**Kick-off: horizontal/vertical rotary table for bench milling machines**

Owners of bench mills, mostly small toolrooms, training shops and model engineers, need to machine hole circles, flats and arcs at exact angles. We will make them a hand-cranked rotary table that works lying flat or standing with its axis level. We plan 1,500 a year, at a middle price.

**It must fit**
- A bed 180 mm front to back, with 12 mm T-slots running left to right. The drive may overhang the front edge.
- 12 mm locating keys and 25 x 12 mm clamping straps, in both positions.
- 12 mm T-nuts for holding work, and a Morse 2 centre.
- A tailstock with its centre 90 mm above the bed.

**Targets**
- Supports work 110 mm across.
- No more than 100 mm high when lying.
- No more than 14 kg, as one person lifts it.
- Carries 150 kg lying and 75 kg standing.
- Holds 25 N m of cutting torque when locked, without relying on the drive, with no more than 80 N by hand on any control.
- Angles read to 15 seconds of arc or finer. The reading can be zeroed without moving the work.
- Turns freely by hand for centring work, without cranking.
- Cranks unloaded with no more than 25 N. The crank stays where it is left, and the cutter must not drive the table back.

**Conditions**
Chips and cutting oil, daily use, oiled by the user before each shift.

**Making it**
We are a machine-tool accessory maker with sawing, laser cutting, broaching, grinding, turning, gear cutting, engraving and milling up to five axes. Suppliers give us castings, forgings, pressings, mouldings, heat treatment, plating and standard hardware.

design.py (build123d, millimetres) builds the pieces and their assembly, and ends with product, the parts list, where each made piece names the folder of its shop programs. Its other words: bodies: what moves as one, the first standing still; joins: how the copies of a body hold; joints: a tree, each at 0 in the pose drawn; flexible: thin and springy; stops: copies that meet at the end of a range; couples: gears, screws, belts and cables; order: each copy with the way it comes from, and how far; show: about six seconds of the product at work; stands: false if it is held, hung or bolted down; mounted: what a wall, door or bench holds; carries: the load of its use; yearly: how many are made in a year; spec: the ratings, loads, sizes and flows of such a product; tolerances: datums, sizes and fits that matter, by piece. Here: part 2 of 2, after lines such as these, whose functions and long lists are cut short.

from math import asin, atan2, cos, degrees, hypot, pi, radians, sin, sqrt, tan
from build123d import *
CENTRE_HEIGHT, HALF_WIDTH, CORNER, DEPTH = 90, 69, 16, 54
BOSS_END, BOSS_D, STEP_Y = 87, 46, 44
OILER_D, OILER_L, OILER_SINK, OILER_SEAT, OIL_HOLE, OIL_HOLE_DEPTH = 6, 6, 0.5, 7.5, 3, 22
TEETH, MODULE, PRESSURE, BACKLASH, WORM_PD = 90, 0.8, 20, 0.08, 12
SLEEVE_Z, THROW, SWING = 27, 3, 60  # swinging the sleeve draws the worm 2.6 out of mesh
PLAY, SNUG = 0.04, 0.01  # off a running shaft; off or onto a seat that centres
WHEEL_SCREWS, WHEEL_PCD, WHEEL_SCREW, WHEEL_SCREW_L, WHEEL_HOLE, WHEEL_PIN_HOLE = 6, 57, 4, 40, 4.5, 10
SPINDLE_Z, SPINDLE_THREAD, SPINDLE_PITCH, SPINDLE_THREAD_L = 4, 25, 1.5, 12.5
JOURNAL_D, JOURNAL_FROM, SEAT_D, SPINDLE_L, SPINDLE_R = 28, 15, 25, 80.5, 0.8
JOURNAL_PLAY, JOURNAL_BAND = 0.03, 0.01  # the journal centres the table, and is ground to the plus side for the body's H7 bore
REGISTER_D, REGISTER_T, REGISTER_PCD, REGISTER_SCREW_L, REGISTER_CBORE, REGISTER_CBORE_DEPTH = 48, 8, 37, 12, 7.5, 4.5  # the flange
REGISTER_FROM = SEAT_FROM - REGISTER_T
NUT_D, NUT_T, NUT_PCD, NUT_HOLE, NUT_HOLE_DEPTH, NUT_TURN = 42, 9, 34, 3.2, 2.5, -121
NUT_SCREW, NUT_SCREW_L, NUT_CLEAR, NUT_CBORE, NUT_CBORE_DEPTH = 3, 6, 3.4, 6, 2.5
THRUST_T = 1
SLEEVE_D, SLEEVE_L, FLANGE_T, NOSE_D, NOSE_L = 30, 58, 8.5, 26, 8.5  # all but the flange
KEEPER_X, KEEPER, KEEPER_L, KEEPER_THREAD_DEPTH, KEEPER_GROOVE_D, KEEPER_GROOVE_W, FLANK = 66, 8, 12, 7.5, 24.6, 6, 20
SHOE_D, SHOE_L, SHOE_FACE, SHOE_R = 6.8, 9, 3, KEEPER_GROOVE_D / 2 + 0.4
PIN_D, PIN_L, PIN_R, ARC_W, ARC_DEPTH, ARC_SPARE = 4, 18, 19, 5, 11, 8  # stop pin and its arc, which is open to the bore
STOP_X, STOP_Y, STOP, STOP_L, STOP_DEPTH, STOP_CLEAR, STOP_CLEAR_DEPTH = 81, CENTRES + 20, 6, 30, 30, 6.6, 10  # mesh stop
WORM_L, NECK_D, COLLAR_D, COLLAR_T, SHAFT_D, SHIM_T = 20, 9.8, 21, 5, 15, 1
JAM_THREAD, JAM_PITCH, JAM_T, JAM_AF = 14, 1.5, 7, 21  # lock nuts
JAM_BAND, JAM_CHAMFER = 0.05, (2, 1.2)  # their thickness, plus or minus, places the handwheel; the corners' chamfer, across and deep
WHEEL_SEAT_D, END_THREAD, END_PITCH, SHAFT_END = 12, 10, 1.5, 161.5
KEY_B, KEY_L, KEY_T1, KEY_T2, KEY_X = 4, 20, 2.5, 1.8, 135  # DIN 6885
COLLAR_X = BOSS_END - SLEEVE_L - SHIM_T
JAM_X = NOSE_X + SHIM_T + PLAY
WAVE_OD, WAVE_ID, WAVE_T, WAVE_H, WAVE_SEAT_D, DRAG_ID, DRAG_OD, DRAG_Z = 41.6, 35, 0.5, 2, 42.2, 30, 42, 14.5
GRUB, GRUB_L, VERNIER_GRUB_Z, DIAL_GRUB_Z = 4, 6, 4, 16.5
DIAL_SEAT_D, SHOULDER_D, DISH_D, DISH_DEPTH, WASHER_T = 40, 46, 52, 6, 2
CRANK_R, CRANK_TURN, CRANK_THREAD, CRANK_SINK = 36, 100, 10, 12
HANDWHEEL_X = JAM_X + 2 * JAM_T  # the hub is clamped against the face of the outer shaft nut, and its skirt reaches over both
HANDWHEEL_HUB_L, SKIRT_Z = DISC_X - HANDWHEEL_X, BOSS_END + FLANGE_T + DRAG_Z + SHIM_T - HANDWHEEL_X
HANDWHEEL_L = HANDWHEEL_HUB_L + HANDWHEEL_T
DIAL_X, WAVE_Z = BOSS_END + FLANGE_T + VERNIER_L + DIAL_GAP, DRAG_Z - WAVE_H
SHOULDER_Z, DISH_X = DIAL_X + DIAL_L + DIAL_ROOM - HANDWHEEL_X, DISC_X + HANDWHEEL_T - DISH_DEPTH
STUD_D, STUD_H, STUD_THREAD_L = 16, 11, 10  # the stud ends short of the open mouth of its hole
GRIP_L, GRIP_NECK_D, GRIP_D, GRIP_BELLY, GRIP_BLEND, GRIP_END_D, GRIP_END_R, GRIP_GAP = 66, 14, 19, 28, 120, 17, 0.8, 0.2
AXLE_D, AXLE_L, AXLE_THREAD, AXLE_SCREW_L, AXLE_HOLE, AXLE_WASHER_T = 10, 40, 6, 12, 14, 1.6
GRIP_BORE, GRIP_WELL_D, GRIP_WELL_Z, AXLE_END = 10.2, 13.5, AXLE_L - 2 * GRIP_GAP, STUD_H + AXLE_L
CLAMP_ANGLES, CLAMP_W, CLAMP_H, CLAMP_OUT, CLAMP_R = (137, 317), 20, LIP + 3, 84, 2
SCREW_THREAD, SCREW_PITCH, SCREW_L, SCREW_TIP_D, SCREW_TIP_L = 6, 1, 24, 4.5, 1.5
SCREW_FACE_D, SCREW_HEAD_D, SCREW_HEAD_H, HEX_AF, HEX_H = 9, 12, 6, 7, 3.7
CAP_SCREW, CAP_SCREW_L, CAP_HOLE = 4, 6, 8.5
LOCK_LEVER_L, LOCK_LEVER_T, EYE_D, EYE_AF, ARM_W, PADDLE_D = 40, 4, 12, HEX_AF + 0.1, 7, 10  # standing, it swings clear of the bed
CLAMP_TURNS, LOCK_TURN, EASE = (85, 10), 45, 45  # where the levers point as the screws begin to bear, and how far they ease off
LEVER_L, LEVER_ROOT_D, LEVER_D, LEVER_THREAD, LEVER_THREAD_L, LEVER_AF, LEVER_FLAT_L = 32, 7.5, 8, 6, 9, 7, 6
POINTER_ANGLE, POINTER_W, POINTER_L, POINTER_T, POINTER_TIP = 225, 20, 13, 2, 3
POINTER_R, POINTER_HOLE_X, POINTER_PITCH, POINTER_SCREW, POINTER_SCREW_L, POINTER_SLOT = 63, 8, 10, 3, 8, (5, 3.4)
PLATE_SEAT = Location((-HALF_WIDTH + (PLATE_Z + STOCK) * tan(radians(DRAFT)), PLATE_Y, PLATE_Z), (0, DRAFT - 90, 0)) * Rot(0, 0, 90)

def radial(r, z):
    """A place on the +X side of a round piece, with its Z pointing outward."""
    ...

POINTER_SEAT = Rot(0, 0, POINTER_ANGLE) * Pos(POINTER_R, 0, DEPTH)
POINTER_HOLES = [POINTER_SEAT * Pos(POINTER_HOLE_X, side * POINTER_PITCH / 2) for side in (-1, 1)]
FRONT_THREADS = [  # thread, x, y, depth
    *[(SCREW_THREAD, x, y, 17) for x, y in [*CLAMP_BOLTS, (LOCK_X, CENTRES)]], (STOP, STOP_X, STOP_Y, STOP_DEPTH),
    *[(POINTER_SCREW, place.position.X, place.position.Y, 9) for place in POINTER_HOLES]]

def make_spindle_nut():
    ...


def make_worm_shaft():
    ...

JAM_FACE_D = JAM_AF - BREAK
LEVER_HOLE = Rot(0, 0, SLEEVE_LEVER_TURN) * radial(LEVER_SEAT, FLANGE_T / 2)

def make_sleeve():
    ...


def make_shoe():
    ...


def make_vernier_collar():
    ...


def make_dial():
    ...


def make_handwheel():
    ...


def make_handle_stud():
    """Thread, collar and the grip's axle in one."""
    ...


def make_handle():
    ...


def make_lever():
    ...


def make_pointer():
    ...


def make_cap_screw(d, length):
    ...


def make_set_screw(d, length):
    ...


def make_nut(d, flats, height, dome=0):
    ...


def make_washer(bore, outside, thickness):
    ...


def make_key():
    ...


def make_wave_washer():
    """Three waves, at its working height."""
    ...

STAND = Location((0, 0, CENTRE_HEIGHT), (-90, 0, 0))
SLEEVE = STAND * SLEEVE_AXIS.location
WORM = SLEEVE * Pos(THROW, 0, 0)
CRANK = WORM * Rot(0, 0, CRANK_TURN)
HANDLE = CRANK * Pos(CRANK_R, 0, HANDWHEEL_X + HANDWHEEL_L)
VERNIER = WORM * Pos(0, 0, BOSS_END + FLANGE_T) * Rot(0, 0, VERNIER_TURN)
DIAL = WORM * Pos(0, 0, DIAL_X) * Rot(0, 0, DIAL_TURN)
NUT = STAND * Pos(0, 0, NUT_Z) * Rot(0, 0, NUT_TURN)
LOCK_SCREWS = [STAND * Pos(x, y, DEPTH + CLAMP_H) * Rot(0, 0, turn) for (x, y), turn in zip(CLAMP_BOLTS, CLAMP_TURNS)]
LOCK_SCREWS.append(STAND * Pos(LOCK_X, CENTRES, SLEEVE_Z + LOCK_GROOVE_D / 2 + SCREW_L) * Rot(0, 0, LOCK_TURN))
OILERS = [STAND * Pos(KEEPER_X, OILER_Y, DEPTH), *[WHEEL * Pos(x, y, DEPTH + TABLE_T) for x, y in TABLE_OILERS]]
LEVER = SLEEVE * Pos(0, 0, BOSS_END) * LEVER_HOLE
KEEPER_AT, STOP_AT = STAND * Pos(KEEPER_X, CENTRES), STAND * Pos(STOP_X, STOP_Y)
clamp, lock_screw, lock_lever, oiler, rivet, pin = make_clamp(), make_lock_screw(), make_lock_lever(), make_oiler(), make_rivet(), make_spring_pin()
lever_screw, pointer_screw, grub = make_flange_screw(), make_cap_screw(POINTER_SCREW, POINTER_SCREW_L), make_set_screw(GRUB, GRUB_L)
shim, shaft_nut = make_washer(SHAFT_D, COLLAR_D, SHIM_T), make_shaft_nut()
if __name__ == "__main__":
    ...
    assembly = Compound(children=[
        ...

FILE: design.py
        NUT * Pos(0, 0, NUT_T) * make_washer(SPINDLE_THREAD, NUT_D, THRUST_T),  # Thrust washer-1
        NUT * make_spindle_nut(),  # Spindle nut-1
        NUT * Location((NUT_PCD / 2, 0, NUT_CBORE_DEPTH), (180, 0, 0)) * make_cap_screw(NUT_SCREW, NUT_SCREW_L),  # Nut screw-1
        *[place * Pos(0, 0, -OILER_SINK) * oiler for place in OILERS],  # Oiler
        SLEEVE * Pos(0, 0, BOSS_END) * make_sleeve(),  # Eccentric sleeve-1
        SLEEVE * Pos(0, -PIN_R, BOSS_END + FLANGE_T - 0.5) * Rot(0, 0, -90) * pin,  # Stop pin-1
        LEVER * make_lever(),  # Lever-1
        CRANK * make_worm_shaft(),  # Worm shaft-1
        *[CRANK * Pos(0, 0, x) * shim for x in (COLLAR_X, JAM_X - SHIM_T)],  # Worm washer
        *[CRANK * Pos(0, 0, x) * shaft_nut for x in (JAM_X, JAM_X + JAM_T)],  # Shaft nut
        VERNIER * make_vernier_collar(),  # Vernier collar-1
        VERNIER * radial((NOSE_D - PLAY) / 2 + GRUB_L, VERNIER_GRUB_Z) * grub,  # Collar screw-1
        VERNIER * Pos(0, 0, WAVE_Z) * make_wave_washer(),  # Wave washer-1
        VERNIER * Pos(0, 0, DRAG_Z) * make_washer(DRAG_ID, DRAG_OD, SHIM_T),  # Drag washer-1
        DIAL * make_dial(),  # Dial-1
        DIAL * radial((DIAL_SEAT_D - PLAY) / 2 + GRUB_L, DIAL_GRUB_Z) * grub,  # Dial screw-1
        CRANK * radial(WHEEL_SEAT_D / 2 - KEY_T1, KEY_X) * make_key(),  # Key-1
        CRANK * Pos(0, 0, HANDWHEEL_X) * make_handwheel(),  # Handwheel-1
        CRANK * Pos(0, 0, DISH_X) * make_washer(10.5, 20, WASHER_T),  # Handwheel washer-1
        CRANK * Pos(0, 0, DISH_X + WASHER_T) * make_nut(END_THREAD, 16, 8, dome=20),  # Handwheel nut-1
        HANDLE * Rot(0, 0, 90) * make_handle_stud(),  # Handle stud-1
        HANDLE * Pos(0, 0, STUD_H + GRIP_GAP) * make_handle(),  # Handle-1
        HANDLE * Pos(0, 0, AXLE_END) * make_washer(6.4, 12, AXLE_WASHER_T),  # Axle washer-1
        HANDLE * Pos(0, 0, AXLE_END + AXLE_WASHER_T) * make_cap_screw(AXLE_THREAD, AXLE_SCREW_L),  # Axle screw-1
        KEEPER_AT * Pos(0, 0, SLEEVE_Z + SHOE_R) * make_shoe(),  # Shoe-1
        KEEPER_AT * Pos(0, 0, SLEEVE_Z + SHOE_R + SHOE_L + KEEPER_L) * make_set_screw(KEEPER, KEEPER_L),  # Retaining screw-1
        KEEPER_AT * Pos(0, 0, DEPTH) * make_nut(KEEPER, 13, 4),  # Retaining nut-1
        STOP_AT * Pos(0, 0, SLEEVE_Z + PIN_D / 2 + STOP_L) * make_set_screw(STOP, STOP_L),  # Mesh stop-1
        STOP_AT * Pos(0, 0, DEPTH) * make_nut(STOP, 10, 3),  # Jam nut-1
        *[STAND * Rot(0, 0, angle) * Pos(0, 0, DEPTH) * clamp for angle in CLAMP_ANGLES],  # Clamp
        *[place * lock_screw for place in LOCK_SCREWS],  # Lock screw
        *[place * Pos(0, 0, SCREW_HEAD_H) * lock_lever for place in LOCK_SCREWS],  # Lock lever
        *[place * Pos(0, 0, SCREW_HEAD_H + LOCK_LEVER_T) * lever_screw for place in LOCK_SCREWS],  # Lever screw
        STAND * POINTER_SEAT * make_pointer(),  # Pointer-1
        *[STAND * place * Pos(0, 0, POINTER_T) * pointer_screw for place in POINTER_HOLES],  # Pointer screw
    ])


def made(name, material, finish, *threads, **more):
    return {name: {"folder": name.lower().replace(" ", "_"), "material": material, "finish": finish, **more, **({"threads": list(threads)} if threads else {})}}


def thread(male, d, pitch, start, end):
    """From start to end: heights on the piece's axis, or places."""
    start, end = (list(p.position) if isinstance(p, Location) else [0, 0, p] for p in (start, end))
    return {"male": male, "d": d, "pitch": pitch, "from": start, "to": end}


def copies(name, count):
    return [f"{name}-{k + 1}" for k in range(count)]


def joint(name, kind, on, place, **more):
    return {"name": name, "type": kind, "on": on, "moves": name, "at": list(place.position), "axis": list(place.z_axis.direction), **more}


def put(names, way, travel, **more):
    return {"put": names if isinstance(names, list) else [names], "from": list(way.z_axis.direction if isinstance(way, Location) else way), "travel": travel, **more}


STEEL, RIGHT, FACE, BACK = "free-cutting steel 11SMnPb30", (1, 0, 0), (0, 1, 0), (0, -1, 0)
LOCKS = {"clamp 1": 162, "clamp 2": 57, "sleeve lock": 120}  # degrees from bearing until the lever meets the table's rim; the other way each has over 50 to tighten in
product = {
    "name": "Horizontal/vertical rotary table, 125 mm",
    "yearly": 1500,
    "pieces": {
        **made("Body", "cast iron", "ground steel", *[thread(False, d, SCREW_PITCH, Pos(x, y, DEPTH), Pos(x, y, DEPTH - depth + 2)) for d, x, y, depth in FRONT_THREADS if d == SCREW_THREAD], inside="black paint"),
        **made("Table", "cast iron", "ground steel"),
        **made("Spindle", "alloy steel 42CrMo4", "blackened steel", thread(True, SPINDLE_THREAD, SPINDLE_PITCH, 0, SPINDLE_THREAD_L)),
        **made("Worm wheel", "ductile iron GJS-600", "iron"),
        **made("Spindle nut", "steel C45", "blackened steel", thread(False, SPINDLE_THREAD, SPINDLE_PITCH, 0, NUT_T)),
        **made("Eccentric sleeve", "ductile iron", "blackened iron", thread(False, LEVER_THREAD, 1, LEVER_HOLE, LEVER_HOLE * Pos(0, 0, -LEVER_THREAD_L - 1.5))),
        **made("Shoe", "brass C360", "brass"),
        **made("Worm shaft", "alloy steel 42CrMo4", "steel"),
        **made("Shaft nut", "steel C45", "blackened steel", thread(False, JAM_THREAD, JAM_PITCH, 0, JAM_T)),
        **made("Vernier collar", STEEL, "satin chrome"),
        **made("Dial", STEEL, "satin chrome"),
        **made("Handwheel", STEEL, "satin chrome", thread(False, CRANK_THREAD, 1.5, Pos(CRANK_R, 0, HANDWHEEL_HUB_L), Pos(CRANK_R, 0, HANDWHEEL_L))),
        **made("Handle stud", STEEL, "satin chrome", thread(True, CRANK_THREAD, 1.5, -STUD_THREAD_L, 0)),
        **made("Handle", STEEL, "satin chrome"),
        **made("Clamp", "steel C45", "zinc steel"),
        **made("Lock screw", "steel C45", "zinc steel", thread(True, SCREW_THREAD, SCREW_PITCH, SCREW_TIP_L - SCREW_L, -3)),
        **made("Lock lever", "structural steel S355", "zinc steel"),
        **made("Lever", "steel C45", "satin chrome", thread(True, LEVER_THREAD, 1, -LEVER_THREAD_L, 0)),
        **made("Pointer", "stainless steel 304", "stainless steel"),
        **made("Nameplate", "aluminium 5052-H32", "aluminium"),
        "Rivet": {"bought": "grooved pin 2 x 6, round head, steel, ISO 8746", "material": "mild steel", "finish": "zinc steel", "grams": 0.2},
        "Wheel screw": {"bought": f"ISO4762 M{WHEEL_SCREW}x{WHEEL_SCREW_L}"},
        "Spindle screw": {"bought": f"ISO4762 M{WHEEL_SCREW}x{REGISTER_SCREW_L}"},
        "Thrust washer": {"bought": "hardened thrust washer AS 2542, 25 x 42 x 1", "material": "bearing steel 100Cr6", "finish": "steel", "grams": 7},
        "Nut screw": {"bought": f"ISO4762 M{NUT_SCREW}x{NUT_SCREW_L}", "finish": "blackened steel"},
        "Oiler": {"bought": "press-in ball oiler 6 x 6, DIN 3410 F", "material": "brass", "finish": "brass", "grams": 1},
        **{name: {"bought": "slotted spring pin ISO 8752 4 x 18, heavy duty, 11.24 kN", "material": "spring steel", "finish": "oiled spring steel", "grams": 1.1} for name in ("Stop pin", "Wheel pin")},
        "Wave washer": {"bought": "wave spring washer for bearing 6004, 41.6 x 35 x 0.5, 75 N", "material": "spring steel", "finish": "bright steel", "grams": 1.6, "flexible": True},
        "Drag washer": {"bought": "shim ring 30 x 42 x 1, steel, DIN 988", "material": "steel strip, cold rolled", "finish": "steel", "grams": 5.3},
        "Worm washer": {"bought": "shim ring 15 x 21 x 1, steel, DIN 988", "material": "steel strip, cold rolled", "finish": "steel", "grams": 1.3},
        "Collar screw": {"bought": f"ISO4026 M{GRUB}x{GRUB_L}", "finish": "blackened steel"},
        "Dial screw": {"bought": f"ISO4026 M{GRUB}x{GRUB_L}", "finish": "blackened steel"},
        "Key": {"bought": "parallel key DIN6885 A 4 x 4 x 20, steel C45", "material": "steel C45", "finish": "bright steel", "grams": 2.4},
        "Handwheel washer": {"bought": f"ISO7089 M{END_THREAD}"},
        "Handwheel nut": {"bought": f"DIN1587 M{END_THREAD}"},
        "Axle washer": {"bought": f"ISO7089 M{AXLE_THREAD}"},
        "Axle screw": {"bought": f"ISO4762 M{AXLE_THREAD}x{AXLE_SCREW_L}"},
        "Retaining screw": {"bought": f"ISO4026 M{KEEPER}x{KEEPER_L}", "finish": "blackened steel"},
        "Retaining nut": {"bought": f"ISO4035 M{KEEPER}"},
        "Mesh stop": {"bought": f"ISO4026 M{STOP}x{STOP_L}", "finish": "blackened steel"},
        "Jam nut": {"bought": f"ISO4035 M{STOP}"},
        "Lever screw": {"bought": f"flanged button head screw M{CAP_SCREW} x {CAP_SCREW_L}, ISO 7380-2, steel 10.9", "material": "steel", "finish": "zinc steel", "grams": 1.4, "threads": [thread(True, CAP_SCREW, 0.7, 0, -CAP_SCREW_L)]},
        "Pointer screw": {"bought": f"ISO4762 M{POINTER_SCREW}x{POINTER_SCREW_L}"},
    },
    "bodies": {
        "frame": ["Body-1"],
        "table": ["Table-1", "Spindle-1", "Worm wheel-1", "Wheel pin-1", *copies("Spindle screw", WHEEL_SCREWS), *copies("Wheel screw", WHEEL_SCREWS), "Thrust washer-1", "Spindle nut-1", "Nut screw-1", *copies("Oiler", 4)[1:]],
        "sleeve": ["Eccentric sleeve-1", "Stop pin-1", "Lever-1", "Vernier collar-1", "Collar screw-1", "Wave washer-1", "Drag washer-1"],
        "crank": ["Worm shaft-1", *copies("Worm washer", 2), *copies("Shaft nut", 2), "Key-1", "Dial-1", "Dial screw-1", "Handwheel-1", "Handwheel washer-1", "Handwheel nut-1", "Handle stud-1", "Axle washer-1", "Axle screw-1"],
        "handle": ["Handle-1"],
        **{name: [f"{piece}-{k}" for piece in ("Lock screw", "Lock lever", "Lever screw")] for k, name in enumerate(LOCKS, 1)},
    },
    "joins": [[a, b, "press"] for a, b in [("Spindle-1", "Worm wheel-1"), ("Wheel pin-1", "Table-1"), ("Wheel pin-1", "Worm wheel-1"), ("Stop pin-1", "Eccentric sleeve-1"), ("Oiler-1", "Body-1"),
                                           *[(name, "Table-1") for name in copies("Oiler", 4)[1:]], *[(name, "Body-1") for name in copies("Rivet", 4)]]],
    "joints": [
        joint("table", "hinge", "frame", STAND * Pos(0, 0, DEPTH)),
        joint("sleeve", "hinge", "frame", SLEEVE * Pos(0, 0, KEEPER_X), range=[-SWING, 0], after={"sleeve lock": EASE}, holds_by=["Lock screw-3", "Eccentric sleeve-1"]),
        joint("crank", "hinge", "sleeve", WORM * Pos(0, 0, BOSS_END), after={"clamp 1": EASE, "clamp 2": EASE}, holds_by=["Drag washer-1", "Handwheel-1"]),
        joint("handle", "hinge", "crank", HANDLE * Pos(0, 0, GRIP_BELLY)),
        *[joint(name, "screw", "frame", place, pitch=SCREW_PITCH, range=[0, LOCKS[name]]) for name, place in zip(LOCKS, LOCK_SCREWS)],
    ],
    "couples": [{"follows": "table", "drive": "crank", "ratio": 1 / TEETH, "between": ["Worm wheel-1", "Worm shaft-1"]}],
    "stops": [
        {"joint": "sleeve", "at": 0, "between": ["Stop pin-1", "Mesh stop-1"]},
        {"joint": "sleeve", "at": -SWING, "between": ["Stop pin-1", "Body-1"]},
        {"joint": "clamp 1", "at": 0, "between": ["Lock screw-1", "Clamp-1"]},
        {"joint": "clamp 2", "at": 0, "between": ["Lock screw-2", "Clamp-2"]},
        {"joint": "sleeve lock", "at": 0, "between": ["Lock screw-3", "Eccentric sleeve-1"]},
        *[{"joint": name, "at": LOCKS[name], "between": [f"Lock lever-{k}", "Table-1"]} for k, name in enumerate(LOCKS, 1)],
    ],
    "order": [
        {"put": ["Body-1"]}, put("Oiler-1", FACE, 10), put("Nameplate-1", STAND * PLATE_SEAT, 10), put(copies("Rivet", 4), STAND * PLATE_SEAT, 10),
        {"group": "table", "steps": [{"put": ["Table-1"]}, put(copies("Oiler", 4)[1:], FACE, 10), put("Spindle-1", BACK, 35), put(copies("Spindle screw", WHEEL_SCREWS), BACK, 60),
                                     put("Wheel pin-1", BACK, 20), put("Worm wheel-1", BACK, 60), put(copies("Wheel screw", WHEEL_SCREWS), BACK, 45)]},
        put("@table", FACE, 70), put("Thrust washer-1", BACK, 20), put("Spindle nut-1", BACK, 20), put("Nut screw-1", BACK, 20),
        {"group": "worm", "steps": [{"put": ["Worm shaft-1"]}, put("Worm washer-1", RIGHT, 140), put("Eccentric sleeve-1", RIGHT, 140), put("Stop pin-1", RIGHT, 30), put("Worm washer-2", RIGHT, 60), put("Shaft nut-1", RIGHT, 60), put("Shaft nut-2", RIGHT, 60)]},
        put("@worm", RIGHT, 110, turn={"at": list(SLEEVE.position), "axis": RIGHT, "angle": 5 - SWING}),
        put("Shoe-1", FACE, 20), put(["Retaining screw-1", "Mesh stop-1"], FACE, 40), put(["Retaining nut-1", "Jam nut-1"], FACE, 15), put("Lever-1", LEVER, 10),
        put("Vernier collar-1", RIGHT, 70), put("Collar screw-1", VERNIER * radial(0, 0), 15), put("Key-1", CRANK * radial(0, 0), 10),
        put("Wave washer-1", RIGHT, 55), put("Drag washer-1", RIGHT, 55), put("Dial-1", RIGHT, 55), put("Handwheel-1", RIGHT, 55), put("Dial screw-1", DIAL * radial(0, 0), 20), put("Handwheel washer-1", RIGHT, 20), put("Handwheel nut-1", RIGHT, 20),
        put("Handle stud-1", RIGHT, 15), put("Handle-1", RIGHT, 45), put("Axle washer-1", RIGHT, 30), put("Axle screw-1", RIGHT, 45),
        *[put(f"Clamp-{k}", STAND * Rot(0, 0, angle) * radial(0, 0), 10) for k, angle in enumerate(CLAMP_ANGLES, 1)],
        put(copies("Lock screw", 3), FACE, 35), *[put(copies(name, 3), FACE, 15) for name in ("Lock lever", "Lever screw")],
        put("Pointer-1", FACE, 40), put(copies("Pointer screw", 2), FACE, 15),
    ],
    "show": [
        {"move": {"clamp 1": EASE, "clamp 2": EASE}, "seconds": 0.5},
        {"move": {"crank": -2160}, "seconds": 3.5, "steady": True},
        {"move": {"sleeve lock": EASE}, "seconds": 0.4},
        {"move": {"sleeve": -SWING}, "seconds": 0.6},
        {"move": {"sleeve": 0}, "seconds": 0.6},
        {"move": {"sleeve lock": 0, "clamp 1": 0, "clamp 2": 0}, "seconds": 0.5},
    ],
    "stands": False, "mounted": ["Body-1"],  # clamped to the milling machine's bed
    "carries": [{"on": ["Table-1"], "newtons": 1000}, {"on": ["Table-1"], "newtons": 2000, "way": BACK}],  # standing, and lying on its base
    "tolerances": {
        "Spindle": {"features": [{"at": [(JOURNAL_D - JOURNAL_PLAY) / 2, 0, (JOURNAL_FROM + REGISTER_FROM) / 2], "size": [0, JOURNAL_BAND]}]},
        "Shaft nut": {"datums": [[JAM_FACE_D / 2 - 1, 0, 0]], "features": [{"at": [JAM_FACE_D / 2 - 1, 0, JAM_T], "place": JAM_BAND}]},
    },
    "spec": {
        "mates": [["Spindle-1", "MT2 socket"], ["Table-1", "T-slot 12"]],
        "work": [{"drive": "crank", "by": "hand", "out": "table", "travel": 360 / TEETH, "newtons": 30000}],
        "loads": [{"joint": "table", "newton_metres": 30}],
        "size": [None, None, CENTRE_HEIGHT + HALF_WIDTH], "grams": 12000,
    },
}
